**Kick-off: three-pole AC contactor, 160 A**

Our crane and hoist customers need an electromagnetic contactor that switches motors from a distance. Their fitters want to renew worn contacts on site instead of replacing the whole unit. We plan 12,000 a year.

**Duty**
- Main circuit: three poles, 160 A continuous, 380 V, 50 Hz, in 40 °C air. It must make and break ten times that current, at up to 300 operations an hour.
- Fuses ahead of it limit the prospective fault current to 5 kA.
- Control supply is 380 V, 50 Hz. It must close at 85 % of that.
- Signalling: two contacts that make and two that break, 10 A each.

**Installation**
- It goes into a locked, dry cabinet, so it needs no enclosure of its own.
- It bolts to two upright earthed rails with M12 bolts at 350 mm centres. An earthed back wall stands 25 mm behind the rails' front faces.
- Room: 420 mm wide, 225 mm high, 150 mm in front of the rail faces. A further 70 mm above the unit is kept free of other gear.
- Main cables arrive from above and leave below, with lugs for M8. They are clamped to the cabinet. Control wires are 1.5 to 2.5 mm².
- At least 8 mm in air between poles, and from the main circuit to earthed metal.
- At most 7 kg, because one fitter hangs it alone.

**Service**
- Main contacts are renewed from the front, with the unit and its cables in place.

**Cost**
- Factory cost at most 90 euros, assembled and tested.

Processes and suppliers are open.

The designer's answer:

## What the duty asks of each pole

Three things size a pole: carrying 160 A, parting an arc of up to 1,600 A, and allowing for wear. I aim for about 15 N at first touch, an open gap of 7 to 8 mm, and about 3 mm of travel after touch. The magnet must supply all of this at 323 V (85 %).

## Fitting magnet and poles into 150 mm

| Choice | Taken | Alternative, and why it loses |
|---|---|---|
| Layout | Magnet beside the poles, joined by a turning shaft | Magnet behind the poles: core 48.5 + armature 40.5 + stroke 11 + chute 88 = 188 mm deep, against 150 |
| Frame | Flat bar 380 x 30 x 10, about 0.9 kg | Plate 420 x 225 x 4, 3.0 kg: the unit would exceed 8 kg |
| Contact faces | Silver-plated copper, renewable | Silver-alloy pads last longer, but six main pads a unit work against the cost limit |
| Control | AC coil straight on 380 V | DC coil: quieter, but adds a rectifier to the cost |

The bar has a slot open at one end and a notch open downward near the other. The fitter slides one end behind a started bolt and lowers the other end over the second.

The poles stand at 51 mm pitch. The cross bolts reach 23 mm to one side of a pole and 20.5 mm to the other, which leaves 7.5 mm between neighbouring bolt ends.

The bar is stiff enough. If all three contact forces (57 N) act at the middle of a 320 mm span, it bends 57 x 320³ / (48 x 210,000 x 2,500) = 0.07 mm, little beside the 3 mm of overtravel.

## Fingers that press and wipe

The shaft turns 8.5°. The contact point lies 72 mm ahead of its axis and moves about 72 x sin 8.5° = 11 mm: 7.7 mm of gap and about 3 mm of overtravel.

Each copper finger, 16 x 5 mm, rocks on a pin in notches on the shaft. Its spring has 2 mm wire, 9.5 mm mean diameter and three coils:

- Rate: 80,000 x 2⁴ / (8 x 9.5³ x 3) = 62 N/mm.
- First touch: 1.7 mm x 62 = 105 N at 11 mm from the pin. At the contact, 77 mm out, that is 105 x 11/77 = 15 N.
- Closed: the spring gives about 0.46 mm more, so the contact force is about 19 N.

A rest screw sets the gap and nuts on the spring stud set the force. The pin sits well off the shaft's axis so that the finger wipes as it presses. It slides but hardly rolls, because rolling needs the pin far forward of the axis, where the contact spring stands.

## Driving the arc upward

The load current passes through 1.83 turns of copper strip round a 12 mm steel core. Two steel cheeks, 30 mm apart, lay the field across the gap. At 160 A that is 293 ampere-turns, at most 12 mT across the cheeks, and it rises with the current. Horns on both contacts lead the arc into a chute that narrows from 22 to 4 mm and vents up and forward.

The chute pivots between the cheeks and a spring clip holds it shut. Swung open, it uses 51 of the 70 mm kept free above.

## A magnet that holds without sticking

Each leg of the core is 21 x 22 mm. With 2,670 turns the peak flux density is 380 / (4.44 x 50 x 2,670 x 0.000462) = 1.4 T. In the armature, whose stack is 18 mm wide, it is up to 1.7 T; the coil's current must be worked out for that. Brass shading rings keep some pull at each current zero. A 0.1 mm brass shim in the yoke limits residual magnetism, so the pole faces can be ground flat and meet fully. The core sits on a rubber frame that takes the armature's blow.

The return spring acts 24 mm from the shaft's axis. A polyamide stop ends the opening stroke. A paddle on the shaft moves the auxiliary plunger 6 mm.

## Materials and processes at 12,000 units

Dies pay for the sheet parts, since there are 36,000 fingers and 72,000 cheeks a year. The bar and the shaft's core need no dies: they are sawn from flat stock and machined.

| Pieces | Material | Process | What it asks of the shape |
|---|---|---|---|
| Bar | S235, zinc | Sawn, milled, tapped | Round slot ends |
| Brackets, cheeks, magnet channel | DC01, zinc | Stamped | One thickness, holes clear of bends |
| Main terminals, fingers | Copper, tin or silver | Stamped | Generous bend radii |
| Carriers, fixed contacts | Copper, tin or silver | Bent bar | One section throughout |
| Shaft, pole base, chutes | BMC | Pressed | Draft, no undercuts |
| Shaft core | S235 | Sawn, drilled | Plain bar |
| Journals, blowout cores | C10C, zinc | Cold-headed | Simple round steps |
| Core, armature | M400-50A | Stamped, stacked, riveted, ground | One outline, flat pole faces |
| Coil | Copper wire, bakelite, epoxy | Wound, cast in | Draft, straight bore |
| Auxiliary housing and plunger | PA6 V0 | Injection-moulded | Even walls, windows along the pull |
| Insulating collars | PBT-GF30 V0 | Injection-moulded | Draft |
| Core pad | NBR | Die-cut | Flat frame |

Bought parts are the 50 mm² braids, oil-soaked sintered bushes, silver contact rivets for the auxiliary circuits, and fasteners.

## Order of assembly

1. Bolt the pole base to the bar, lay the lower terminals in it, then add the three finished poles.
2. Fit the magnet channel, rubber, core, retainers, coil and return spring.
3. Dress the shaft with fingers and armature, and lower it in.
4. Slide a bearing bracket over each journal and bolt both down. Fit the back stop and braids.
5. Add the auxiliary block and the chutes. Set gap and force, then test.

## Check against the brief

| Target | Verdict |
|---|---|
| 160 A at 40 °C | To be tested. Densest place: 160 / (12.2 x 3) = 4.4 A/mm², where the upper terminal passes its cross bolt; the blowout coil has 4.0 |
| Ten times current, 300 operations an hour, 5 kA fault | To be tested. The fault's peak, at least 7 kA if the fuses don't limit it, may part contacts pressed with 19 N: to be worked out first, with the fuses' let-through |
| Closes at 85 % | Missed: from first touch the magnet is a fifth too weak at 323 V. From fully open, estimated pick-up is 73 %, or 79 % with all tolerances against it, to be tested |
| Signalling, 10 A | Two make and two break, with open gaps of 4.2 and 4.5 mm; heating to be tested |
| Mounting | Met: M12 at 350 mm |
| Room | Met at rest: 380 wide, 203 high, about 134 mm in front, or 145 with a chute swung open. On its way the chute reaches 164, over the 150: the buyer must say whether the open cabinet leaves that free |
| 8 mm in air | Met, unless an arc makes the cheeks live (see below): smallest is 11.6 mm, from the lower terminal bolts to the back wall. Between poles, across the cheeks, about 6 + 7.5 + 6 = 19.5 mm |
| Lugs and wires | Met: M8 bolts; M4 clamps for control wires, with 2.3 mm beside the screw for a 1.8 mm wire (2.5 mm²) |
| 7 kg | Met: 6.15 kg as drawn; a magnet 6 mm wider adds about 0.2 kg of iron, and some copper |
| Contacts renewed from the front | Finger: spring nuts and braid screw. Fixed contact: one bolt, once the finger is off. Spanner access, and the contact's way out past the shaft's arm, to be tried |
| 90 euros | Not costed: parts, labour and test must be priced before release. Plated contacts, the AC coil and stamped parts serve it |

Weak spots, of which I accept only the last two:

- At 85 %, the estimated mean pull as the contacts touch is 3.9 Nm against 4.9 Nm needed. The armature's swing must carry it through. If the supply returns just as the contacts part, it may hang. Contacts that touch so lightly can weld and keep a hoist running, so before release the magnet must be made strong enough to close from first touch at 323 V. Fewer turns alone, about 2,380, would raise the peak flux density to 1.56 T, where the steel nears saturation and the coil's current climbs steeply. At the present flux density the iron needs at least 4.9 / 3.9 = 1.26 times the section, such as legs of 21 x 28 mm with about 2,100 turns. Still to be worked out are the margin on top, the coil's heating, the blow on closing, and the room for a wider coil and channel. The model still has the present, too weak magnet.
- The cheeks are unearthed metal, about 6 mm from the contact carrier. A moulded shield covers the upper terminal, which is closer. An arc can still make them live, and then only 7.5 mm parts two poles: the bolt ends need insulating caps, which the model lacks.
- Live bolts stand 13.4 mm behind the bar, so the unit cannot be mounted on a flat plate.
- The blowout coil is brazed in and cannot be renewed alone.

design.py (build123d, millimetres) builds the pieces and their assembly, and ends with product, the parts list, where each made piece names the folder of its shop programs. Part 1 of 3:

FILE: design.py
"""Heights count from the underside of the bar. Flat pieces that stand across the bar
are drawn with X = y and Y = z of the product, and their thickness along the bar."""
from collections import namedtuple
from functools import cache
from math import cos, radians, sin, sqrt, tan

from build123d import *


# Bar and shaft
BAR_L, BAR_W, BAR_T = 380, 30, 10
NOTCH_X, MOUNT_CENTRES, MOUNT_SLOT = 168, 350, 13  # slots for two M12 bolts
PIVOT_Y, PIVOT_Z = 20, 63.5
STROKE = 8.5  # degrees from open to closed
RIGHT_X, LEFT_X = 156, -169  # outer faces of the bearing brackets
BRACKET_T, BRACKET_BEND = 3, 2
SHELF_Z = 73.5
RIGHT_BOLTS = [(127, 0), (142, 0)]
LEFT_BOLTS = [(-152, -8), (-152, 8)]
PLATE_Y, PLATE_Z, PLATE_T, PLATE_RIVETS = -50, 52, 0.5, 29.5
BUSH_D, BUSH_L, JOURNAL_D, END_PLAY = 12, 6, 7.9, 0.3
BUSH_PRESS = 0.04  # the bush is s7, its seat H7
JOURNAL_IN, JOURNAL_OUT = 13, 7.5  # inside and outside the moulding
SHAFT_W, SHAFT_TOP, SHAFT_BOTTOM, HUB_R = 28, -3, -15, 13
SPINE_X, SPINE_W, SPINE_T, SPINE_Z = (-155, 135), 20, 6, -12  # steel core of the shaft
PADDLE_X, PADDLE_H, PADDLE_FACE, PADDLE_LEAN = (123, 141), 54, 0.6, 6
CREST_Y, CREST_Z = -3, 5  # the rib along the shaft
RETURN_X, RETURN_Y, RETURN_BOLT_L, CUP_Z = 86, -4, 30, 38.5
EARTH = (-80, -4)  # M8 bolt for the earth lug
DRAFT, RIVET_HOLE = 0.6, 4.1

# Poles; x counts from the middle of the pole
POLE_PITCH, MIDDLE_X = 51, 4
POLES = [MIDDLE_X + POLE_PITCH * k for k in (-1, 0, 1)]
BASE_W, BASE_FLOOR, BASE_BRIDGE, BASE_SHELF = 130, 5, 15, 6
CHEEK_X, CHEEK_T = 15, 2
BLOWOUT = Vector(-55, 48)
TUBE = BLOWOUT + Vector(30, 0).rotate(Axis.Z, 225)
CROSS_BOLTS = [TUBE, Vector(-35.5, 36)]
TUBE_D, TUBE_BORE, SLEEVE_D = 14, 10, 7.6
CORE_D, SPIGOT_D, SPIGOT_L, CORE_SLEEVE_D = 12, 7, 4, 17.5
BLOWOUT_W, BLOWOUT_T, BLOWOUT_R, BLOWOUT_PITCH = 8, 5, 13, 6.8  # the strip and its middle line
BLOWOUT_START, BLOWOUT_ARC, BLOWOUT_LEAD, BLOWOUT_END = 300, 660, 11, 2  # two angles, and the straight ends
CARRIER_X, CARRIER_W, CARRIER_T, CARRIER_BEND = 1, 16, 4, 6
HORN_R, HORN_ARC, LIP_Y, LEG_Y = 21, 110, -69, -29.5  # middle line of the carrier
FOOT_BOLTS = (-58.5, -43)
CONTACT_T, CONTACT_BEND, CONTACT_TIP_Y, CONTACT_TAIL_Z, CONTACT_BOLT_Z = 6, 10, -60, 47, 55.5
STRAP_X, STRAP_T, STRAP_STUD = -11.5, 3, (-106, 22.5)
LOWER_T, LOWER_STUD_Y, BRAID_BOLT_Y = 4, 78, 33
POST_BOSS, POST_PROUD = 3, 0.2  # under the braid bolt's first nut, which stands proud of the base
BRAID_W, BRAID_T, BRAID_END, GUARD_T = 18, 4, 6.1, 1.5
CHUTE_PIVOT, CHUTE_CATCH, CHUTE_SWING = Vector(-89, 54), Vector(-15.5, 122), 90
CHUTE_SIDE, CHUTE_ROOM, CHUTE_LIP, CHUTE_SLOT, CHUTE_CAP = 13.5, 11, 4.5, 2, 10.3  # from the seam
CLIP_T, CLIP_ANGLE, CLIP_RIVETS = 0.5, 44, (35, 49)
CATCH_BOSS = 16.5  # brings the top screw's head into the clip's hole

# Fingers; u runs forward along the finger from its pin, w square to it
PIN_Y, PIN_Z, PIN_D, SEAT_ANGLE = 5, 21, 4, 43  # far from the shaft's axis, so that the finger wipes
FINGER_W, FINGER_T, FINGER_UNDER, FINGER_BEND = 16, 5, -12.5, 5
TAIL_U, HUMP_U, HUMP_ANGLE, FINGER_REACH = -20, 30, 60, 40.5
BRAID_U, RIVET_U, STUD_U = -14, 1.5, 11
REST_REACH, REST_OUT, REST_L = 14, 3.5, 16  # the rest screw: past the hump, under the finger, its length
ARM_TOP, ARM_UNDER = -18.5, -29.5
HOLDER_T, STUD_L, STUD_HOLE, CAP_T = 1.5, 50, 6.5, 1.5

# Magnet
MAGNET_X, MAGNET_W, SIDE_T = -118, 22, 2
CHANNEL_W, CHANNEL_T = 36, 3
PAD_T, PAD_FREE, PAD_WEB = 3.5, 4, 4  # rubber under the core, squeezed and free
LEG, LEGS_Y, POLE_Z = 21, (-86, -42), 65  # the legs' width and front faces
CORE_Y, CORE_Z, LUG_L, LUG_H = (sum(LEGS_Y) + LEG) / 2, BAR_T + CHANNEL_T + PAD_T, 8, 8.5
CORE_RIVETS = [(6.5, CORE_Z + LEG / 2), (22, CORE_Z + LEG / 2), (22, 54)]  # from the core's middle
CORE_PLATE_T, RESIDUAL_GAP = 1, 0.1  # the gap in the yoke keeps the armature from sticking
RING_T, RING_W, RING_END, SHADED = 1.6, 1.8, 2, 11
SLOT_MOUTH, SLOT_FLOOR, SLOT_DEPTH = 2, 2.5, 2.5  # dovetails for the shading rings
RETAINER_REACH, RETAINER_BOSS, RETAINER_STEP = 19, 11.5, 2.2
RETAINERS_Y = (LEGS_Y[0] - RETAINER_REACH, LEGS_Y[1] + LEG + RETAINER_REACH)
CHANNEL_SCREW_X, CHANNEL_SCREW_Y = 7, 10
ARMATURE_H, FOOT_X, FOOT_HOLE = 40.5, 20.5, 6.8
ARMATURE_BOLTS = [(MAGNET_X - FOOT_X, 0), (MAGNET_X + FOOT_X, 0)]
ARMATURE_RIVETS = [(-94.5, 11), (-87, 29), (-51.5, 30.5), (-51.5, 11)]  # from the shaft's axis, closed
STOP = 15
STOP_AT = Vector(-55.5, POLE_Z - PIVOT_Z + ARMATURE_H + STOP / 2).rotate(Axis.Z, -STROKE) + Vector(PIVOT_Y, PIVOT_Z)
COIL_Y, COIL_Z, COIL_H, COIL_BORE = LEGS_Y[0] + LEG / 2, 40, 36, (29, 26)
COIL_SCREW_X, COIL_SCREW_Y, COIL_SEAT = 33, -11, 25
COIL_SCREWS = [(-COIL_SCREW_X, COIL_SCREW_Y), (COIL_SCREW_X, COIL_SCREW_Y)]
WINDING, WINDING_H, FLANGE_T = (52, 49), 26.5, 1.9
TAG_X, TAG_Z, TAG_SCREW_Y, LEAD_Y, LEAD_D = 33.5, 17, 35, 4, 1.4

# Auxiliary block; x counts from its middle
AUX_X, AUX_W, AUX_WALL = 130, 40, 2.2
AUX_FRONT, AUX_REAR, AUX_FLOOR, AUX_TOP, LEDGE_Z = -88.5, -15, 84, 117, 109
AUX_FOOT_Z, AUX_SCREW_X, AUX_SCREW_Y = 77, 17.5, -49.25
AUX_PITCH = 17.5
AUX_ROWS = [AUX_SCREW_Y + AUX_PITCH * (k - 1.5) for k in range(4)]
TERMINAL_T, CLAMP_FLOOR, INNER_X, OUTER_X, NECK_ANGLE = 1.5, 8.6, 15.5, 28.5, 80
PLUNGER_W, PLUNGER_Z, PLUNGER_H, PLUNGER_FRONT, NOSE_R = 9, 104.5, 33, -77, 20
GUIDE_Y, GUIDE_T, GUIDE_PEG_X, WINDOW_END = -12.5, 2.5, 12, 13
TIP_X, FIXED_TIP_H, BRIDGE_TIP_H = 9.5, 1.2, 1
MAKE_Z, BREAK_Z = 111, 97.5  # two levels keep the circuits apart
BRIDGE_T, MAKE_GAP, WIPE, SEAT_T = 1, 4.2, 1.5, 1.2
TOUCH = TERMINAL_T / 2 + FIXED_TIP_H + BRIDGE_TIP_H
Contact = namedtuple("Contact", "row z way gap lift")  # way: the side of its bridge; lift: of the bridge off its window's end
AUX_CONTACTS = [Contact(y, *kind) for y, kind in zip(AUX_ROWS, ((MAKE_Z, 1, MAKE_GAP, 0), (BREAK_Z, -1, 0, WIPE)) * 2)]

# Springs: wire, outer diameter, active coils, free length, fitted length
Spring = namedtuple("Spring", "wire outer coils free fitted")
RETURN_SPRING = Spring(1.2, 14.5, 6, 37, CUP_Z - BAR_T)
CONTACT_SPRING = Spring(2, 11.5, 3, 16.7, 15)
PLUNGER_SPRING = Spring(1.2, 17, 7, 34, WINDOW_END - GUIDE_Y - GUIDE_T)
BRIDGE_SPRING = Spring(0.4, 4.5, 6, 11.5, 8)

# Standard parts by thread: ISO 4017, ISO 4032, ISO 7045, ISO 7089, DIN 127 B, DIN 6796, DIN 137
FLATS = {4: 7, 5: 8, 6: 10, 8: 13}
HEX_HEAD = {4: 2.8, 5: 3.5, 6: 4, 8: 5.3}
NUT = {4: 3.2, 5: 4.7, 6: 5.2, 8: 6.8}
PAN_HEAD = {4: (8, 3.1), 5: (9.5, 3.7)}
WASHER = {6: 1.6, 8: 1.6}
LOCK, LOCK_D = {4: 0.9, 5: 1.2, 6: 1.6, 8: 2}, {4: 7.6, 5: 9.2, 6: 11.8, 8: 14.8}
CONICAL_T, WAVE_T, WAVE_GAP = 1.5, 0.5, 0.7

UP, DOWN = (Align.CENTER, Align.CENTER, Align.MIN), (Align.CENTER, Align.CENTER, Align.MAX)
CUT, KEEP = Mode.SUBTRACT, Mode.INTERSECT
SIDES = (-1, 1)


# ---------------------------------------------------------------- shapes that recur

def outline(corners):
    """A face through corners (x, y), rounded where one has a radius (x, y, r)."""
    with BuildSketch() as face:
        Polygon(*[corner[:2] for corner in corners], align=None)
        for x, y, radius in (corner for corner in corners if len(corner) == 3):
            fillet(face.vertices().sort_by_distance((x, y, 0))[0], radius)
    return face.sketch


def mirrored(half):
    """The corners of a symmetric outline from those on the +x side."""
    return half + [(-x, *rest) for x, *rest in reversed(half) if x]


def rectangle(x0, x1, y0, y1, radius=0):
    return [(x, y, radius) if radius else (x, y) for x, y in ((x0, y0), (x1, y0), (x1, y1), (x0, y1))]


def prism(corners, start, end, taper=DRAFT, plane=Plane.XY):
    """An outline on the plane at start, drawn to end and narrowing by the taper."""
    with BuildPart() as solid:
        with BuildSketch(plane.offset(start)):
            add(outline(corners))
        extrude(amount=end - start)
        if taper:
            draft(solid.faces().sort_by(Axis(plane.origin, plane.z_dir))[1:-1], plane.offset(start), taper if end > start else -taper)
    return solid.part


def peg(d, start, end, x=0, y=0, plane=Plane.XY, taper=DRAFT):
    """A round peg or core pin, narrowing by the taper from start to end."""
    narrow = d / 2 - abs(end - start) * tan(radians(taper))
    return plane.location * Pos(x, y) * turned([(0, start), (d / 2, start), (narrow, end), (0, end)])


def turned(profile):
    """A profile of (r, z) turned about the z axis."""
    with BuildPart() as solid:
        with BuildSketch(Plane.XZ):
            add(outline(profile))
        revolve(axis=Axis.Z)
    return solid.part


def tube(outer, bore, length):
    return turned(rectangle(bore / 2, outer / 2, 0, length))


def opened(corners):
    """Corners about the shaft's axis, swung from closed to open."""
    return [(*tuple(Vector(x, y).rotate(Axis.Z, -STROKE))[:2], *rest) for x, y, *rest in corners]


# ---------------------------------------------------------------- sheet metal

# A flat: thickness, corners, holes (x, y, d), windows (corners), bends.
# A bend folds what lies left of its line, upward for a positive angle; inner bends come first.
Flat = namedtuple("Flat", "t corners holes windows bends", defaults=((), (), ()))
Bend = namedtuple("Bend", "start end angle radius")
Collar = namedtuple("Collar", "x y thread height", defaults=(4, 1.2))


def k_factor(t, radius):
    return 0.38 if radius <= t else 0.43 if radius <= 3 * t else 0.5


def allowance(t, radius, angle=90):
    return radians(abs(angle)) * (radius + k_factor(t, radius) * t)


def flange(t, radius, reach):
    """How far beyond a square outside corner the flat has its bend line, and a point at reach along the flange."""
    return allowance(t, radius) / 2 - radius - t, allowance(t, radius) + reach - 2 * (radius + t)


def blank(flat):
    with BuildPart() as sheet:
        with BuildSketch():
            add(outline(flat.corners))
            for x, y, d in flat.holes:
                with Locations((x, y)):
                    Circle(d / 2, mode=CUT)
            for window in flat.windows:
                add(outline(window), mode=CUT)
        extrude(amount=flat.t)
    return sheet.part


def with_collars(flat, *collars):
    """The flat with tapped collars drawn down from it."""
    with BuildPart() as sheet:
        add(blank(flat))
        for x, y, thread, height in collars:
            with Locations((x, y)):
                Cylinder((thread + flat.t) / 2, height, align=DOWN)
                Hole(thread / 2)
    return sheet.part


def folded(flat, sheet=None):
    """The flat, or a sheet of its outline that carries forms, with its bends made."""
    sheet = sheet or blank(flat)
    for start, end, angle, radius in reversed(flat.bends):
        line, zone = Vector(end) - Vector(start), allowance(flat.t, radius, angle)
        frame = Plane((Vector(start) + Vector(end)) / 2, x_dir=line, z_dir=(0, 0, 1)).location * Pos(0, -zone / 2)
        parts = sheet.cut(frame * Solid.make_box(line.length + 0.2, zone, flat.t).translate((-line.length / 2 - 0.1, 0, 0))).solids()
        leaf = min(parts, key=lambda part: part.distance_to((frame * Pos(0, zone, flat.t / 2)).position))
        hinge = Axis((frame * Pos(0, 0, flat.t + radius if angle > 0 else -radius)).position, line if angle > 0 else -line)
        section = frame * Face.make_rect(line.length, flat.t, Plane.XZ).translate((0, 0, flat.t / 2))
        swung = leaf.translate(-Plane(frame).y_dir * zone).rotate(hinge, abs(angle))
        sheet = Solid.revolve(section, abs(angle), hinge).fuse(swung, *(part for part in parts if part is not leaf)).clean()
    return sheet


# ---------------------------------------------------------------- frame

BAR_THREADS = {5: [(MAGNET_X + s * CHANNEL_SCREW_X, CHANNEL_SCREW_Y) for s in SIDES],
               6: [*RIGHT_BOLTS, *LEFT_BOLTS, (RETURN_X, RETURN_Y), (POLES[0], 0), (POLES[2], 0), (MAGNET_X, RETAINERS_Y[1])], 8: [EARTH]}


def make_bar():
    with BuildPart() as bar:
        with BuildSketch():
            Rectangle(BAR_L, BAR_W)
            with Locations(Location((NOTCH_X, BAR_W / 2), 90), (NOTCH_X - MOUNT_CENTRES - BAR_W / 2, 0)):
                SlotCenterToCenter(BAR_W, MOUNT_SLOT, mode=CUT)
        extrude(amount=BAR_T)
        for thread, places in BAR_THREADS.items():
            with Locations(*places):
                Hole(thread / 2)
    return bar.part


def bracket_foot(reach):
    """Where a point at reach along a bearing bracket's foot lies in its flat."""
    return BAR_T - flange(BRACKET_T, BRACKET_BEND, reach)[1]


FOOT_LINE = BAR_T - flange(BRACKET_T, BRACKET_BEND, 0)[0]
BOSS = [(PIVOT_Y + 16, PIVOT_Z + 6, 12), (PIVOT_Y - 4, PIVOT_Z + 16, 12)]
RIBS, RIB_L, RIB_W, RIB_H = [(-16.5, 26.5), (4.5, 26.5)], 12, 3, 1.2  # they end above the bend


def right_bracket_flat():
    shelf_line, shelf_end = (SHELF_Z + s for s in flange(BRACKET_T, BRACKET_BEND, 50))
    corners = [(-30, bracket_foot(37), 2), (20, bracket_foot(37), 2), (20, 28, 3), *BOSS, (0.5, 56.5, 3), (-30, 56.5, 3),
               (-30, shelf_end, 3), (-71, shelf_end, 3), (-71, 40.5, 4), (-30, 20.5, 2)]
    holes = [(PIVOT_Y, PIVOT_Z, BUSH_D), (8, 42.5, 8), *[(PLATE_Y + s * PLATE_RIVETS / 2, PLATE_Z, 3.1) for s in SIDES],
             *[(y, bracket_foot(RIGHT_X - x), 6.6) for x, y in RIGHT_BOLTS]]
    slot = [(*tuple(Vector(x, y).rotate(Axis.Z, -27) + Vector(-45, 38))[:2], r) for x, y, r in rectangle(-9, 9, -3, 3, 2.9)]
    bends = [Bend((20, FOOT_LINE), (-30, FOOT_LINE), -90, BRACKET_BEND), Bend((-71, shelf_line), (-30, shelf_line), -90, BRACKET_BEND)]
    return Flat(BRACKET_T, corners, holes, [slot], bends)


def make_right_bracket():
    flat = right_bracket_flat()
    with BuildPart() as sheet:
        add(blank(flat))
        for face, mode in ((0, Mode.ADD), (BRACKET_T, CUT)):  # stiffening ribs, pressed in from outside
            with BuildSketch(Plane.XY.offset(face)):
                with Locations(*RIBS):
                    RectangleRounded(RIB_W + 2 * RIB_H, RIB_L + 2 * RIB_H, RIB_H + 1.4)
            extrude(amount=-RIB_H, taper=45, mode=mode)
    with BuildPart() as bracket:
        add(folded(flat, sheet.part))
        with Locations(*[Plane((AUX_SCREW_Y, SHELF_Z, x), z_dir=(0, 1, 0)) for x in SHELF_HOLES]):
            Hole(SHELF_HOLE_D / 2, BRACKET_T)
    return bracket.part


SHELF_HOLES = [AUX_X + s * AUX_SCREW_X - RIGHT_X + BRACKET_T for s in SIDES]
SHELF_HOLE_D = 5.5  # wide for M4, so that the auxiliary block can be set


def left_bracket_flat():
    corners = [(-16, bracket_foot(26), 2), (20, bracket_foot(26), 2), (20, 28, 3), *BOSS, (-16, 32, 5)]
    holes = [(PIVOT_Y, PIVOT_Z, BUSH_D), *[(y, bracket_foot(x - LEFT_X), 6.6) for x, y in LEFT_BOLTS]]
    return Flat(BRACKET_T, corners, holes, bends=[Bend((20, FOOT_LINE), (-16, FOOT_LINE), 90, BRACKET_BEND)])


def make_left_bracket():
    with BuildPart() as bracket:
        add(folded(left_bracket_flat()))
    return bracket.part


def rating_plate_flat():
    return Flat(PLATE_T, rectangle(-18, 18, -11.5, 11.5, 0.5), [(s * PLATE_RIVETS / 2, 0, 3.1) for s in SIDES])


def make_rating_plate():
    return blank(rating_plate_flat())


def bar_groove():
    return prism(rectangle(-BASE_W, BASE_W, -BAR_W / 2 - 0.3, BAR_W / 2 + 0.3), 0, BAR_T)


def make_pole_base():
    half, poles, gaps = BASE_W / 2, [x - MIDDLE_X for x in POLES], [s * POLE_PITCH / 2 for s in SIDES]
    wells = [((-71.5, -19), BASE_FLOOR), ((-16, 9), BASE_BRIDGE), ((19, 52), BASE_SHELF - POST_PROUD)]  # for the carrier, over the bar, for the lower terminal
    with BuildPart() as base:
        add(prism(rectangle(-half, half, -74.5, 48, 1), 0, 30))
        add(prism([(-80, 0), (50, 0), (50, 10), (28, 10), (12, 29), (-22, 29), (-35, 11), (-80, 10)], -half, half, 0, Plane.YZ), mode=KEEP)
        for span, floor in wells:  # those between the poles lengthen the creepage path
            across_poles, between = prism(rectangle(-10.5, 10.5, *span, 1), 30, floor), prism(rectangle(-5.2, 5.2, *span, 1), 30, floor)
            add([Pos(x, 0) * across_poles for x in poles] + [Pos(x + s * 6.4, 0) * between for x in gaps for s in SIDES], mode=CUT)
        add([prism(rectangle(x - 11, x + 11, -80, -68), 0, 30, -DRAFT) for x in gaps], mode=CUT)
        for s in SIDES:  # skirts under the sides
            with BuildPart():
                add(prism(rectangle(s * (half - 1.5) - 1.5, s * (half - 1.5) + 1.5, -73, 0), 0, -6))
                add(prism([(-73, 0), (-16, -5), (-15.3, 0)], -half, half, 0, Plane.YZ), mode=KEEP)
        for x in poles:  # two ribs guide the carrier's foot, and a boss holds the braid bolt's first nut
            add([prism(rectangle(*sorted((x + CARRIER_X + s * (CARRIER_W / 2 + 0.1), x + s * 11)), -65, -33), BASE_FLOOR, BASE_FLOOR + 3) for s in SIDES])
            add(peg(17, 0, -POST_BOSS, x, BRAID_BOLT_Y, taper=2))
            with BuildSketch(Plane.XY.offset(BASE_SHELF)):
                with Locations((x, BRAID_BOLT_Y)):
                    RegularPolygon(FLATS[6] / 2 + 0.15, 6, major_radius=False)
            extrude(amount=-NUT[6], taper=DRAFT, mode=CUT)
        add(bar_groove(), mode=CUT)
        bolts = [(x + CARRIER_X, y) for x in poles for y in FOOT_BOLTS] + [(x, BRAID_BOLT_Y) for x in poles] + [(x, 0) for x in poles[::2]]
        add([peg(7, BASE_BRIDGE, -POST_BOSS, x, y, taper=1) for x, y in bolts], mode=CUT)
    return base.part


# ---------------------------------------------------------------- fixed side of a pole

FOOT_Z, SEAT_Z = BASE_FLOOR + CARRIER_T / 2, BLOWOUT.Y + HORN_R
LIP_TOP = TUBE.Y - sqrt((TUBE_D / 2) ** 2 - (LIP_Y - CARRIER_T / 2 - TUBE.X) ** 2)
CONTACT_Y, CONTACT_Z = (middle + (CARRIER_T + CONTACT_T) / 2 for middle in (LEG_Y, SEAT_Z))
CLINCH_HOLE = 8.7  # for a self-clinching nut M6


def make_carrier():
    """Copper bar: lip, foot, leg, contact seat, and the arc horn, which ends in the air so that no turn closes round the core."""
    with BuildPart() as carrier:
        with BuildLine(Plane.YZ):
            FilletPolyline((LIP_Y, LIP_TOP), (LIP_Y, FOOT_Z), (LEG_Y, FOOT_Z), (LEG_Y, SEAT_Z), (BLOWOUT.X, SEAT_Z), radius=CARRIER_BEND)
            CenterArc((BLOWOUT.X, BLOWOUT.Y), HORN_R, 90, HORN_ARC)
        with BuildSketch(Plane.XY.offset(LIP_TOP)):
            with Locations((0, LIP_Y)):
                Rectangle(CARRIER_W, CARRIER_T)
        sweep()
        with Locations(*[(0, y, FOOT_Z) for y in FOOT_BOLTS]):
            Cylinder(3, CARRIER_T, mode=CUT)  # M6
        with Locations(facing(0, LEG_Y, CONTACT_BOLT_Z, 1)):
            Cylinder(CLINCH_HOLE / 2, CARRIER_T, mode=CUT)
    return carrier.part


def make_fixed_contact():
    """An angle that lies on the carrier's seat, so that it cannot turn, and is bolted to its leg, away from the arc."""
    with BuildPart() as contact:
        with BuildLine(Plane.YZ):
            FilletPolyline((CONTACT_Y, CONTACT_TAIL_Z), (CONTACT_Y, CONTACT_Z), (CONTACT_TIP_Y, CONTACT_Z), radius=CONTACT_BEND)
        with BuildSketch(Plane.XY.offset(CONTACT_TAIL_Z)):
            with Locations((0, CONTACT_Y)):
                Rectangle(CARRIER_W, CONTACT_T)
        sweep()
        with Locations(facing(0, CONTACT_Y, CONTACT_BOLT_Z, 1)):
            Hole(3.3)
    return contact.part


STRAP_EDGES = (12.5, 32.5, 35.5)  # bottom, top, and top of the lap for the blowout coil


def upper_terminal_flat():
    low, top, lap = STRAP_EDGES
    corners = [(-115.5, low, 2), (-66, low, 3), (-48, 28, 3), (-48, lap, 2), (-77, lap, 3), (-82, top, 3), (-115.5, top, 2)]
    return Flat(STRAP_T, corners, [(*STRAP_STUD, 8.4), (TUBE.X, TUBE.Y, TUBE_BORE)])  # stud M8


def make_upper_terminal():
    return blank(upper_terminal_flat())


TAIL_BEND = -(BLOWOUT_START + BLOWOUT_ARC + 90) % 360  # brings the coil's tail square to the carrier's leg
TAIL_L = (LEG_Y - CARRIER_T / 2 - BLOWOUT.X - BLOWOUT_END) / cos(radians(TAIL_BEND))


def make_blowout_coil():
    """Copper strip on edge, from the upper terminal to the carrier's leg; wound right-handed, it drives the arc toward the chute's slot."""
    rise = BLOWOUT_PITCH * BLOWOUT_ARC / 360
    start = Plane((BLOWOUT_R, 0, BLOWOUT_T / 2), x_dir=(1, 0, 0), z_dir=(0, 1, 0))
    end = Location((0, 0, rise), (0, 0, BLOWOUT_ARC))
    with BuildPart() as coil:
        with BuildSketch(start) as strip:
            Rectangle(BLOWOUT_W, BLOWOUT_T)
        extrude(amount=-BLOWOUT_LEAD)
        with BuildLine() as turns:
            Helix(BLOWOUT_PITCH, rise, BLOWOUT_R, center=(0, 0, BLOWOUT_T / 2))
        sweep(strip.sketch, turns.line, is_frenet=True)
        with BuildLine() as tail:
            run = Line(start.origin, start.origin + (0, TAIL_L))
            bend = JernArc(run @ 1, run % 1, BLOWOUT_R, TAIL_BEND)
            Line(bend @ 1, bend @ 1 + BLOWOUT_END * (bend % 1))
        sweep(end * strip.sketch, end * tail.line)
    return coil.part


def blowout_core_profile():
    half = [(CORE_D / 2, CHEEK_X), (SPIGOT_D / 2, CHEEK_X), (SPIGOT_D / 2, CHEEK_X + SPIGOT_L, 0.5), (0, CHEEK_X + SPIGOT_L)]
    return [(r, -z, *rest) for r, z, *rest in reversed(half)] + half


def make_blowout_core():
    return turned(blowout_core_profile())


def make_core_sleeve():
    return tube(CORE_SLEEVE_D, CORE_D + 0.4, 2 * CHEEK_X - 0.4)


FRONT_SLEEVE, REAR_SLEEVE = 2 * CHEEK_X - 1, 2 * CHEEK_X  # the front bolt squeezes the collars, the rear one its sleeve


def make_bolt_sleeve(length):
    return tube(SLEEVE_D, 5.2, length)


def make_spacer_tube():
    return tube(TUBE_D, TUBE_BORE, CARRIER_W)


WIDE_COLLAR, NARROW_COLLAR = CHEEK_X - CARRIER_X - CARRIER_W / 2, CHEEK_X + STRAP_X
FIBRE_D, FIBRE_BORE, FIBRE_T = 17, TUBE_BORE + 0.2, CARRIER_X - CARRIER_W / 2 - STRAP_X - STRAP_T
SHIELD_T, SHIELD_RIM, COLLAR_SPIGOT = 1.5, 2.5, 2.5  # they lengthen the paths from live copper to the cheeks


def make_wide_collar():
    with BuildPart() as collar:
        add([peg(TUBE_D, 0, WIDE_COLLAR - 2), peg(TUBE_D - 2, 0, WIDE_COLLAR), peg(TUBE_BORE - 0.2, 0, -COLLAR_SPIGOT)])
        add([peg(SLEEVE_D + 0.2, 0, end, taper=-DRAFT) for end in (WIDE_COLLAR, -COLLAR_SPIGOT)], mode=CUT)
    return collar.part


def make_narrow_collar():
    """Its shield covers the upper terminal where the cheek passes, and two lips key it on the terminal's edge; its spigot reaches into the spacer tube."""
    low, top, lap = STRAP_EDGES
    shield = [(-95, low, 2), (-64, low, 2), (-64, lap + SHIELD_RIM, 1), (-77.5, lap + SHIELD_RIM, 3), (-82.5, top + SHIELD_RIM, 3), (-95, top + SHIELD_RIM, 1)]
    spigot = STRAP_T + FIBRE_T + COLLAR_SPIGOT
    with BuildPart() as collar:
        with Locations(-TUBE):
            add(prism(shield, 0, -SHIELD_T))
            add([prism(rectangle(y, y + 6, edge + 0.1, edge + 1.6), 0, SHIELD_T) for y, edge in ((-93, top), (-72, lap))])
        add([peg(TUBE_D, 0, -NARROW_COLLAR), peg(TUBE_BORE - 0.2, 0, spigot)])
        add([peg(SLEEVE_D + 0.2, 0, end, taper=-DRAFT) for end in (-NARROW_COLLAR, spigot)], mode=CUT)
    return collar.part


def make_fibre_washer():
    return tube(FIBRE_D, FIBRE_BORE, FIBRE_T)


CLIP_HOLES = [CHUTE_CATCH - Vector(s, 0).rotate(Axis.Z, CLIP_ANGLE) for s in CLIP_RIVETS]


def cheek_flat():
    front, rear, bottom = CHUTE_PIVOT.X - 2.8, CHUTE_PIVOT.X + 2.8, CHUTE_PIVOT.Y - 2.8
    corners = [(front, bottom, 2.7), (front, 60.5, 2), (-97.5, 60.5, 3), (-100.5, 50.5, 8), (-80.5, 19.5, 6), (-68.5, 19.5, 6), (-70.5, 33, 10),
               (-77.5, 57.5, 6), (-63, 60, 6), (-61.5, 40, 5), (-44, 40.5, 3), (-42.5, 29, 6), (-28, 29, 6), (-28, 103, 15), (-60, 125, 16),
               (-91.5, 68.5, 3), (rear, 62, 2), (rear, bottom, 2.7)]
    holes = [(BLOWOUT.X, BLOWOUT.Y, SPIGOT_D + 0.2), *[(p.X, p.Y, 5.3) for p in CROSS_BOLTS], *[(p.X, p.Y, 2.1) for p in CLIP_HOLES]]
    return Flat(CHEEK_T, corners, holes)


def make_cheek():
    return blank(cheek_flat())


def clip_flat():
    """A leaf whose slot catches the head of the chute's top screw; its flared lip is the grip and lead-in."""
    corners = [(-55, -5.5, 2), (-14, -5.5, 2), (-8, -7, 2), (8, -7, 6), (8, 10, 1), (0, 15.5, 5), (-14, 15.5, 3), (-14, 5.5, 0.5), (-55, 5.5, 2)]
    holes = [(-s, 0, 2.1) for s in CLIP_RIVETS]
    return Flat(CLIP_T, corners, holes, [rectangle(-5.5, 5.5, -4.75, 4.75, 4.5)], [Bend((-14, 7.7), (8, 7.7), -55, 3)])


def make_chute_clip():
    with BuildPart() as clip:
        add(folded(clip_flat()))
    return clip.part


def bowed(height, before, crown, after):
    """A section of the chute: straight edges, and one that bows out through crown."""
    with BuildSketch(Plane.XY.offset(height)) as section:
        with BuildLine():
            Polyline(*after, *before)
            if crown:
                ThreePointArc(before[-1], crown, after[0])
            else:
                Line(before[-1], after[0])
        make_face()
    return section.sketch


def chute_room():
    """The contact chamber, open below and behind, which narrows to the exit slot."""
    below, behind = [(-90, 30), (-90, 41), (-82, 48), (-82, 62), (-94, 70)], [(-28, 124), (-24, 111), (10, 106), (10, 30)]
    with BuildPart() as room:
        loft([bowed(CHUTE_SLOT, [*below, (-94, 85)], (-82.7, 112.2), [(-55.5, 123.5), *behind]),
              bowed(CHUTE_ROOM, [(-89.5, 30), (-89.5, 40.8), (-81.5, 47.8), (-81.5, 62.5), (-91, 71), (-90.5, 75)], None, [(-60, 120), (-29, 121), (-24.5, 110.5), (10, 105.5), (10, 30)])], ruled=True)
        add(prism([*below, (-94, 79), (-110, 79), (-110, 140), (-28, 140), *behind], 0, CHUTE_SLOT, 0))
    return room.part


@cache
def make_chute_right():
    seat = BLOWOUT.Y + CORE_SLEEVE_D / 2 - CHUTE_ROOM * tan(radians(1))  # shut, the side wall rests on the core sleeve
    corners = [(-101.5, 43, 8), (-66.5, 43, 2), (-64.5, seat, 5), (-46, seat, 2), (-12, 66, 5), (2, 80, 5), (2, 112, 20), (-9, 131.5, 12), (-101.5, 131.5, 46)]
    with BuildPart() as flank:  # what the sloping flank takes off the block
        add(prism([(-112, 61), (-25, 70), (-25, 140), (-112, 140)], CHEEK_X, CHUTE_LIP, 2))
        loft([bowed(CHUTE_LIP, [(-98, 50), (-98, 85)], (-85.5, 115), [(-55.5, 127.5), (-15, 128), (-15, 50)]),
              bowed(CHUTE_SIDE, [(-97, 50), (-96, 73)], None, [(-62, 123), (-15, 125), (-15, 50)])], ruled=True, mode=CUT)
    with BuildPart() as chute:
        add(prism(corners, 0, CHUTE_SIDE, 1))
        add(flank.part, mode=CUT)
        add(prism([(-30, 140), (-23, 114, 4), (8, 108), (8, 140)], CHEEK_X, CHUTE_CAP, 2), mode=CUT)
        add(peg(17, CHEEK_X, CHUTE_CAP, CHUTE_PIVOT.X, CHUTE_PIVOT.Y, taper=2), mode=CUT)
        add(peg(10, CHUTE_CAP, CHEEK_X, CHUTE_PIVOT.X, CHUTE_PIVOT.Y, taper=2))
        add(chute_room(), mode=CUT)
        add([peg(5.7, CHEEK_X, 0, at.X, at.Y, taper=1) for at in (CHUTE_PIVOT, CHUTE_CATCH)], mode=CUT)
    return chute.part


def make_chute_left():
    with BuildPart() as chute:
        add(make_chute_right())
        add(peg(10.5, CHUTE_CAP, CATCH_BOSS, CHUTE_CATCH.X, CHUTE_CATCH.Y, taper=2))
        add(peg(5.8, CATCH_BOSS, 0, CHUTE_CATCH.X, CHUTE_CATCH.Y, taper=1), mode=CUT)
    return mirror(chute.part, Plane.XY)


def lower_terminal_flat():
    return Flat(LOWER_T, rectangle(-10, 10, 23, 87, 2), [(0, BRAID_BOLT_Y, 6.6), (0, LOWER_STUD_Y, 8.4)])  # stud M8


def make_lower_terminal():
    return blank(lower_terminal_flat())


# ---------------------------------------------------------------- shaft and fingers

SEAT = Plane((0, PIN_Y, PIN_Z), x_dir=(0, -cos(radians(SEAT_ANGLE)), sin(radians(SEAT_ANGLE))), z_dir=(0, sin(radians(SEAT_ANGLE)), cos(radians(SEAT_ANGLE))))
LIMB = Plane(SEAT.location * Pos(HUMP_U, 0, FINGER_UNDER - FINGER_BEND) * Rot(0, HUMP_ANGLE, 0) * Pos(0, 0, FINGER_BEND))  # the finger's underside past the hump
REST_HOLE = Plane((SEAT.location * Pos(0, 0, FINGER_UNDER)).inverse() * LIMB.location * Pos(REST_REACH, 0, FINGER_T))
FINGER_TOP = FINGER_UNDER + FINGER_T
SHAFT_ENDS = (LEFT_X + BUSH_L + END_PLAY, RIGHT_X - BUSH_L - END_PLAY)
BODY_ENDS = (SHAFT_ENDS[0] + 3, PADDLE_X[1])
JOURNALS = [Plane((x, 0, 0), z_dir=(s, 0, 0)).location for x, s in zip(SHAFT_ENDS, SIDES)]


def on(plane, u, w):
    return tuple(plane.from_local_coords((u, 0, w)))[1:]


REST_PAD = [on(LIMB, u, -REST_OUT) for u in (0, REST_REACH + 3.5)]
ARM_BELOW = [(REST_PAD[1][0] - 0.2, REST_PAD[1][1] - 3.5), on(SEAT, 26, ARM_UNDER), on(SEAT, 4, ARM_UNDER), (-SHAFT_W / 2, SHAFT_BOTTOM)]


def boss(profile, x0, x1):
    """A side profile (y, z) that stands on the shaft's underside between two drafted ends."""
    with BuildPart() as solid:
        add(prism(rectangle(x0, x1, -60, 60), SHAFT_BOTTOM, 60))
        add(prism(profile, x0, x1, 0, Plane.YZ), mode=KEEP)
    return solid.part


def journal_profile(stock=0):
    r = JOURNAL_D / 2 + stock
    return [(0, -JOURNAL_IN), (5.5, -JOURNAL_IN, 0.5), (5.5, 2.5 - JOURNAL_IN, 0.5), (r, 2.5 - JOURNAL_IN), (r, JOURNAL_OUT - 0.5), (r - 0.5, JOURNAL_OUT),
            (1.5, JOURNAL_OUT), (0, JOURNAL_OUT - 1)]


def make_journal():
    return turned(journal_profile())


def make_shaft_core():
    with BuildPart() as core:
        add(prism(rectangle(*SPINE_X, -SPINE_W / 2, SPINE_W / 2), SPINE_Z, SPINE_Z + SPINE_T, 0))
        with Locations(*ARMATURE_BOLTS):
            Hole(FOOT_HOLE / 2)
    return core.part


SPINE_PROPS = (SPINE_X[0] + 5, MAGNET_X + 40, SPINE_X[1] - 30)  # where pins of the mould carry the core
STUD_SEATS = [Plane(Pos(x, 0, 0) * SEAT.location * Pos(STUD_U, 0, ARM_TOP)) for x in POLES]
ARM_T = ARM_TOP - ARM_UNDER


@cache
def shaft_moulding():
    half, low = SHAFT_W / 2, SHAFT_BOTTOM
    hub = [(-half, low), (half, low), (HUB_R, HUB_R, HUB_R - 1), (-HUB_R, HUB_R, HUB_R - 1)]
    paddle = [(PADDLE_FACE, 0), (13.4, 0), (12.8, PADDLE_H - 1.5, 1.5), (PADDLE_FACE + PADDLE_H * tan(radians(PADDLE_LEAN)), PADDLE_H, 1.5)]
    arm = [(PIN_Y, low), on(SEAT, -16, ARM_TOP), on(SEAT, 22, ARM_TOP), *REST_PAD, *ARM_BELOW]
    ear = [(-11, SHAFT_TOP), (13, SHAFT_TOP), (PIN_Y + 7, PIN_Z + 5, 4), (PIN_Y - 8, PIN_Z + 5, 4)]
    seat_r, rear, front = PIN_D / 2 + 0.05, 90 - SEAT_ANGLE, 91  # the notch opens along the stud and toward the mould
    root = Vector(PIN_Y, PIN_Z) - Vector(seat_r / sin(radians(front - rear) / 2), 0).rotate(Axis.Z, (front + rear) / 2)
    notch = [(root.X, root.Y, seat_r), *[tuple(root + Vector(25, 0).rotate(Axis.Z, angle))[:2] for angle in (rear, front)]]
    with BuildPart() as shaft:
        add(prism(rectangle(*BODY_ENDS, -half, half), low, SHAFT_TOP, 2))
        add(boss(hub, BODY_ENDS[0], MAGNET_X - 29))
        add(boss(hub, *PADDLE_X))
        add(boss(paddle, *PADDLE_X))
        for start, end in zip((BODY_ENDS[0] + 1, BODY_ENDS[1] - 1), SHAFT_ENDS):
            add(peg(2 * HUB_R - 2, start, end, plane=Plane.YZ))
        add(prism(rectangle(RETURN_X - 9, RETURN_X + 9, -32, 0, 2), low, SHAFT_TOP, 2))  # arm for the return spring
        rib = [(POLES[0] - 41, SHAFT_TOP), (POLES[2] + 55, SHAFT_TOP), (POLES[2] + 15, CREST_Z), (POLES[0] - 15, CREST_Z)]
        with BuildPart():
            add(prism(rectangle(*BODY_ENDS, CREST_Y - 3, CREST_Y + 3), SHAFT_TOP, CREST_Z + 1, 2))
            add(prism(rib, -half, half, 0, Plane.XZ), mode=KEEP)
            for x in POLES:
                add(prism(rectangle(x - 13, x + 13, -half, half), SHAFT_TOP, CREST_Z + 1, 0), mode=CUT)
        for x in POLES:  # each finger has an arm, and two ears with notches for its pin
            add(boss(arm, x - 6.8, x + 6.8))
            add(boss(ear, x - 18, x - 10.3))
            add(boss(ear, x + 10.3, x + 18))
            with BuildPart(mode=CUT):
                add(prism(rectangle(x - 14.4, x + 14.4, -half, half), PIN_Z + 6, PIN_Z - 5))
                add(prism(notch, x - 15, x + 15, 0, Plane.YZ), mode=KEEP)
        with Locations(*ARMATURE_BOLTS):
            Hole(FOOT_HOLE / 2)
        add([peg(5, low, SPINE_Z, x) for x in SPINE_PROPS], mode=CUT)
    return shaft.part


def make_shaft():
    with BuildPart() as shaft:
        add(shaft_moulding())
        add([make_shaft_core(), *[place * make_journal() for place in JOURNALS]], mode=CUT)
        with Locations(*STUD_SEATS):
            Hole(2.1, ARM_T)
        with Locations((RETURN_X, RETURN_Y - PIVOT_Y)):
            Hole(3)  # M6
    return shaft.part


CUP_H = 6
CUP_THREAD = CUP_Z + CUP_H - (PIVOT_Z + SHAFT_TOP + WASHER[6] + LOCK[6] - RETURN_BOLT_L)  # the cup is screwed home on the bolt's tip


def make_spring_cup():
    floor = CUP_H - CUP_THREAD
    return turned([(0, floor), (3, floor), (3, CUP_H), (4.9, CUP_H), (5, 2.5), (6.6, 2.5), (6.7, CUP_H), (8.4, CUP_H), (8.5, 0), (5.6, 0), (5.4, floor - 2), (0, floor - 2)])


def finger_flat():
    hump, toe = allowance(FINGER_T, FINGER_BEND, HUMP_ANGLE), allowance(FINGER_T, FINGER_BEND, 45)
    lines = (HUMP_U + hump / 2, HUMP_U + hump + FINGER_REACH + toe / 2)
    bends = [Bend((u, FINGER_W / 2), (u, -FINGER_W / 2), angle, FINGER_BEND) for u, angle in zip(lines, (-HUMP_ANGLE, 45))]
    return Flat(FINGER_T, rectangle(TAIL_U, lines[1] + toe / 2 + 5, -FINGER_W / 2, FINGER_W / 2, 2.5), [(STUD_U, 0, STUD_HOLE)], bends=bends)


FINGER_THREADS = [Plane((BRAID_U, 0, FINGER_T)), REST_HOLE]


def make_finger():
    with BuildPart() as finger:
        add(folded(finger_flat()))
        with Locations(*FINGER_THREADS):
            Hole(2.5, FINGER_T)  # M5
        with Locations((RIVET_U, 0, FINGER_T)):
            Hole(RIVET_HOLE / 2, FINGER_T)
    return finger.part


def holder_flat():
    """Steel top plate: spring seat, two flanges for the pin, which stay behind the chute, and the moving arc horn."""
    half, side, rear, front = FINGER_W / 2, allowance(HOLDER_T, 0.8), -4.5, 15
    hump, nose = allowance(HOLDER_T, FINGER_BEND + FINGER_T, HUMP_ANGLE), allowance(HOLDER_T, 3, 80)
    toe, pin = HUMP_U + hump + FINGER_REACH, half + side - FINGER_TOP - HOLDER_T - 0.8
    edge = [(rear, pin + 5, 4), (4, pin + 5, 4), (front, half + side + 3, 1), (front, half), (toe + nose + 3, half, 2), (toe + nose + 14, 2, 1.5)]
    bends = [Bend((HUMP_U + hump / 2, half), (HUMP_U + hump / 2, -half), -HUMP_ANGLE, FINGER_BEND + FINGER_T),
             Bend((toe + nose / 2, half), (toe + nose / 2, -half), 80, 3),
             Bend((rear, half + side / 2), (front, half + side / 2), 90, 0.8), Bend((front, -half - side / 2), (rear, -half - side / 2), 90, 0.8)]
    holes = [(STUD_U, 0, STUD_HOLE), (RIVET_U, 0, RIVET_HOLE), (HUMP_U + hump + REST_REACH, 0, 5.5), *[(0, s * pin, PIN_D + 0.1) for s in SIDES]]
    return Flat(HOLDER_T, edge + [(u, -v, *rest) for u, v, *rest in reversed(edge)], holes, bends=bends)


def make_finger_holder():
    with BuildPart() as holder:
        add(folded(holder_flat()))
    return holder.part


CAP_BORE = 4.3


def spring_cap_profile():
    return [(CAP_BORE / 2, -2), (3.6, -2), (3.6, 0), (6.5, 0), (6.5, CAP_T, 0.5), (CAP_BORE / 2, CAP_T)]


def make_spring_cap():
    return turned(spring_cap_profile())


def guard_flat():
    """Clamps the braid's end; its turned-up lip keeps the strands from chafing, and its tang keeps it from twisting."""
    lip, tang = 7.5 + allowance(GUARD_T, 1.5, 40) / 2, -BRAID_END - allowance(GUARD_T, 1.2) / 2
    bends = [Bend((-8, lip), (8, lip), 40, 1.5), Bend((8, tang), (-8, tang), -90, 1.2)]
    return Flat(GUARD_T, rectangle(-8, 8, tang - 3.9, 13, 1), [(0, 0, 6.4)], bends=bends)


def make_braid_guard():
    with BuildPart() as guard:
        add(folded(guard_flat()))
    return guard.part


PIVOT = Pos(0, PIVOT_Y, PIVOT_Z)
BRAID_Z = BASE_SHELF + LOWER_T


def make_braid():
    upper = Plane(PIVOT * SEAT.location * Pos(BRAID_U, 0, FINGER_TOP + BRAID_T / 2))
    z = BRAID_Z + BRAID_T / 2
    path = [upper.from_local_coords((u, 0, 0)) for u in (BRAID_END, -14)] + [(0, 53, 55), (0, 66.5, 37), (0, 55, z), (0, BRAID_BOLT_Y - BRAID_END, z)]
    with BuildPart() as braid:
        with BuildLine():
            FilletPolyline(*path, radius=14)
        with BuildSketch(Plane(path[0], x_dir=(1, 0, 0), z_dir=upper.x_dir)):
            Rectangle(BRAID_W, BRAID_T)
        sweep()
        with Locations(upper, (0, BRAID_BOLT_Y, z)):
            Cylinder(3.3, BRAID_T, mode=CUT)
    return braid.part


# ---------------------------------------------------------------- magnet

def wall(z):
    """Where a height on the channel's wall lies in its flat."""
    return CHANNEL_W / 2 + flange(CHANNEL_T, BRACKET_BEND, z - BAR_T)[1]


def channel_flat():
    front, rear = -115, CHANNEL_SCREW_Y + 7
    root = CHANNEL_W / 2 + flange(CHANNEL_T, BRACKET_BEND, 0)[0]
    shelf_line, shelf_end = (wall(COIL_Z) + s for s in flange(CHANNEL_T, BRACKET_BEND, 25))
    edge = [(wall(16), front), (wall(22.5), -108, 2), (wall(22.5), -95, 5), (shelf_end, -95, 2), (shelf_end, -62, 2), (wall(32), -62, 2), (wall(32), -37, 3),
            (wall(129.5), STOP_AT.X - 8, 7.5), (wall(129.5), STOP_AT.X + 8, 7.5), (wall(45), -14, 10), (wall(16), rear)]
    holes = [(0, RETAINERS_Y[1], 6.6), *[(s * CHANNEL_SCREW_X, CHANNEL_SCREW_Y, 5.5) for s in SIDES], *[(s * wall(STOP_AT.Y), STOP_AT.X, 6.4) for s in SIDES]]
    bends = [Bend((root, rear), (root, front), 90, BRACKET_BEND), Bend((-root, front), (-root, rear), 90, BRACKET_BEND),
             Bend((shelf_line, -62), (shelf_line, -95), -90, BRACKET_BEND), Bend((-shelf_line, -95), (-shelf_line, -62), -90, BRACKET_BEND)]
    return Flat(CHANNEL_T, mirrored(edge), holes, bends=bends)


SHELF_SCREW = wall(COIL_Z) + flange(CHANNEL_T, BRACKET_BEND, COIL_SCREW_X - CHANNEL_W / 2 + CHANNEL_T)[1]
CHANNEL_COLLARS = [Collar(0, RETAINERS_Y[0], 6, 2.4), *[Collar(s * SHELF_SCREW, COIL_Y + COIL_SCREW_Y, 4, 1.2) for s in SIDES]]


def make_magnet_channel():
    with BuildPart() as channel:
        add(folded(channel_flat(), with_collars(channel_flat(), *CHANNEL_COLLARS)))
    return channel.part


CORE_REACH = CORE_Y - LEGS_Y[0]  # from the core's middle to the outside of a leg


def core_pad_flat():
    x, y = MAGNET_W / 2, CORE_REACH + LUG_L
    return Flat(PAD_FREE, rectangle(-x, x, -y, y, 1), windows=[rectangle(PAD_WEB - x, x - PAD_WEB, LUG_L - y, y - LUG_L, 2)])


def make_core_pad():
    return blank(core_pad_flat())


RING_Y, RING_Z, RING_SPAN = CORE_REACH - LEG / 2, POLE_Z - SLOT_DEPTH, SHADED + SLOT_MOUTH
SLOT_LEAN = (SLOT_FLOOR - SLOT_MOUTH) / SLOT_DEPTH / 2


def dovetails(height):
    """The two slots across a pole, from their floor up to a height."""
    slot = mirrored([(SLOT_FLOOR / 2, 0), (SLOT_FLOOR / 2 - SLOT_LEAN * height, height)])
    return [[(y + s * RING_SPAN / 2, z) for y, z in slot] for s in SIDES]


def make_core(stock=0):
    """One leg with half the yoke and a lug."""
    inner, lug, joint = CORE_REACH - LEG, CORE_REACH + LUG_L, RESIDUAL_GAP / 2
    with BuildPart() as core:
        with BuildSketch():
            add(outline([(joint, CORE_Z), (lug, CORE_Z), (lug, CORE_Z + LUG_H), (CORE_REACH, CORE_Z + LUG_H), (CORE_REACH, POLE_Z + stock),
                         (inner, POLE_Z + stock), (inner, CORE_Z + LEG, 2), (joint, CORE_Z + LEG)]))
            add([Pos(RING_Y, RING_Z) * outline(slot) for slot in dovetails(SLOT_DEPTH + 1)], mode=CUT)
            with Locations(*CORE_RIVETS):
                Circle(RIVET_HOLE / 2, mode=CUT)
        extrude(amount=MAGNET_W / 2, both=True)
    return core.part


SHIM_EAR = 2


def core_plate_flat():
    """Ties the halves of the core together, and clamps their sheets up to the shading rings."""
    inner, top = CORE_REACH - LEG + 1, RING_Z - 1
    half = [(CORE_REACH - 1, CORE_Z + SHIM_EAR, 2), (CORE_REACH - 1, top, 2), (inner, top, 2), (inner, CORE_Z + LEG - SHIM_EAR, 3)]
    return Flat(CORE_PLATE_T, mirrored(half), [(s * y, z, RIVET_HOLE) for y, z in CORE_RIVETS for s in SIDES])


def make_core_plate():
    return blank(core_plate_flat())


def core_shim_flat():
    """Brass in the yoke's gap; its ears reach over the edges of the core plates."""
    side, ear, edge = MAGNET_W / 2 - 0.1, MAGNET_W / 2 + CORE_PLATE_T, LEG / 2 - SHIM_EAR + 0.1
    return Flat(RESIDUAL_GAP, mirrored([(ear, -LEG / 2), (ear, -edge), (side, -edge), (side, edge), (ear, edge), (ear, LEG / 2)]))


def make_core_shim():
    return blank(core_shim_flat())


def shading_ring_flat():
    x, y = MAGNET_W / 2 + 0.3, (RING_SPAN - RING_W) / 2
    return Flat(RING_T, rectangle(-x - RING_END, x + RING_END, -y - RING_W, y + RING_W, 1), windows=[rectangle(-x, x, -y, y)])

def make_shading_ring():
    """Thin brass, whose resistance keeps its current low; its long sides are caulked out into the dovetails."""
    caulked = (SLOT_FLOOR - sqrt(SLOT_FLOOR ** 2 - 4 * SLOT_LEAN * RING_W * RING_T)) / SLOT_LEAN / 2
    with BuildPart() as ring:
        add(blank(shading_ring_flat()))
        Box(MAGNET_W, LEG, RING_T, align=UP, mode=CUT)
        add([prism(bar, -MAGNET_W / 2, MAGNET_W / 2, 0, Plane.YZ) for bar in dovetails(caulked)])
    return ring.part


def lug_pocket():
    return prism(rectangle(-11.5, 11.5, RETAINER_REACH - LUG_L - 0.3, 25), 0, PAD_T + LUG_H)


def make_core_retainer():
    half = CHANNEL_W / 2 - CHANNEL_T - 0.25
    with BuildPart() as retainer:
        add(prism(rectangle(-half, half, -7, RETAINER_REACH), RETAINER_STEP, 27))
        add(prism([(-9, 0), (20, 0), (20, 26), (8, 26, 4), (-9, 6)], -half, half, 0, Plane.YZ), mode=KEEP)
        add(prism(rectangle(2.2 - half, half - 2.2, -7, RETAINER_REACH), RETAINER_STEP, 0))
        add(prism(rectangle(-11.5, 11.5, -12, 7.7, 1), 27, 4), mode=CUT)
        add(prism(rectangle(-11.5, 11.5, 10.7, 16, 1), 27, PAD_T + LUG_H + 3.5), mode=CUT)
        add(lug_pocket(), mode=CUT)
        add(peg(12.4, 4, RETAINER_BOSS))
        add(peg(6.9, RETAINER_BOSS, 0, taper=1), mode=CUT)
    return retainer.part


def armature_corners(stock=0):
    """The armature's U about the shaft's axis, closed."""
    front, rear, face = LEGS_Y[0] - PIVOT_Y, LEGS_Y[1] + LEG - PIVOT_Y, POLE_Z - PIVOT_Z
    top, low = face + ARMATURE_H, face - stock
    return [(rear, top), (front, top, 25), (front, low), (front + LEG, low), (front + LEG, top - 22, 2), (rear - LEG, top - 22, 2), (rear - LEG, low), (rear, low)]


def make_armature(stock=0):
    with BuildPart() as armature:
        with BuildSketch():
            add(outline(armature_corners(stock)))
            with Locations(*ARMATURE_RIVETS):
                Circle(RIVET_HOLE / 2, mode=CUT)
        extrude(amount=MAGNET_W / 2 - SIDE_T, both=True)
    return armature.part


def side_plate_flat(hand):
    (rear, top), *stack = armature_corners(-0.5)
    line, end, hole = (SHAFT_TOP - s for s in (*flange(SIDE_T, SIDE_T, 19), flange(SIDE_T, SIDE_T, FOOT_X - MAGNET_W / 2 + SIDE_T)[1]))
    corners = opened([(-17, top, 10), *stack, (rear, 8, 2)]) + [(-12, 6, 2), (-12, end, 2), (13, end, 2), (13, 34, 5)]
    holes = [(0, hole, 6.6), *opened([(x, y, RIVET_HOLE) for x, y in ARMATURE_RIVETS])]
    return Flat(SIDE_T, corners, holes, bends=[Bend((13, line), (-12, line), 90 * hand, SIDE_T)])


def make_side_plate(hand):
    with BuildPart() as plate:
        add(folded(side_plate_flat(hand)))
    return plate.part


def make_back_stop():
    with BuildPart() as stop:
        for s in SIDES:
            add(prism(mirrored([(6.5, -STOP / 2, 2), (6.5, 6.5, 5)]), 0, s * (CHANNEL_W / 2 - CHANNEL_T)))
            add(peg(6.7, s * (CHANNEL_W / 2 - CHANNEL_T), 0), mode=CUT)
    return stop.part


BOBBIN_H = WINDING_H + 2 * FLANGE_T
EYE = (COIL_BORE[0] + 3.6, COIL_BORE[1] + 3.6)


def bobbin_bore():
    x, y = COIL_BORE[0] / 2 + 0.35, COIL_BORE[1] / 2 + 0.35
    return prism(rectangle(-x, x, -y, y), BOBBIN_H / 2, -BOBBIN_H / 2)


def make_bobbin():
    with BuildPart() as bobbin:
        with BuildSketch(Plane.YZ):
            Rectangle(EYE[1], WINDING_H + FLANGE_T)
        extrude(amount=EYE[0] / 2, both=True, taper=DRAFT)
        with BuildSketch(Plane.YZ):
            with GridLocations(0, WINDING_H + FLANGE_T, 1, 2):
                Rectangle(WINDING[1], FLANGE_T)
        extrude(amount=WINDING[0] / 2, both=True, taper=DRAFT)
        add(bobbin_bore(), mode=CUT)
        slot = rectangle(LEAD_Y - 1, LEAD_Y + 1, WINDING_H / 2 - 1, BOBBIN_H)  # for the winding's inner end
        add(prism(slot, EYE[0] / 2, WINDING[0], -DRAFT, Plane.YZ), mode=CUT)
    return bobbin.part


def coil_leads():
    """The wire's ends in their sleeves: the inner one comes out through the flange, and each goes down into its tag."""
    inner, top, end = EYE[0] / 2 + 1, (WINDING_H + FLANGE_T) / 2, TAG_Z - COIL_H / 2
    with BuildPart() as leads:
        for way in ([(TAG_X, end), (TAG_X, top), (inner, top), (inner, top - 3)], [(-TAG_X, end), (-TAG_X, 5), (1 - WINDING[0] / 2, 5)]):
            with BuildLine(Plane.XZ.offset(-LEAD_Y)):
                FilletPolyline(*way, radius=LEAD_D)
            with BuildSketch(Plane((way[0][0], LEAD_Y, end))):
                Circle(LEAD_D / 2)
            sweep()
    return leads.part


def make_winding():
    with BuildPart() as winding:
        with BuildSketch():
            RectangleRounded(*WINDING, 9)
            Rectangle(*EYE, mode=CUT)
        extrude(amount=WINDING_H / 2, both=True)
        add(coil_leads())
    return winding.part


TAGS = [(s * TAG_X, 0, TAG_Z) for s in SIDES]


def clamp_ears(x, y):
    """Corners and bends of a screw clamp's floor about (x, y), with an ear on each side."""
    half, zone = CLAMP_FLOOR / 2, allowance(TERMINAL_T, 1.2)
    tip, line = half + zone + 3, half + zone / 2
    corners = [(x + half, y - 4.8), (x + tip, y - 4.8, 0.8), (x + tip, y + 4.8, 0.8), (x - tip, y + 4.8, 0.8), (x - tip, y - 4.8, 0.8), (x - half, y - 4.8)]
    return corners, [Bend((x + line, y + 4.8), (x + line, y - 4.8), 90, 1.2), Bend((x - line, y - 4.8), (x - line, y + 4.8), 90, 1.2)]
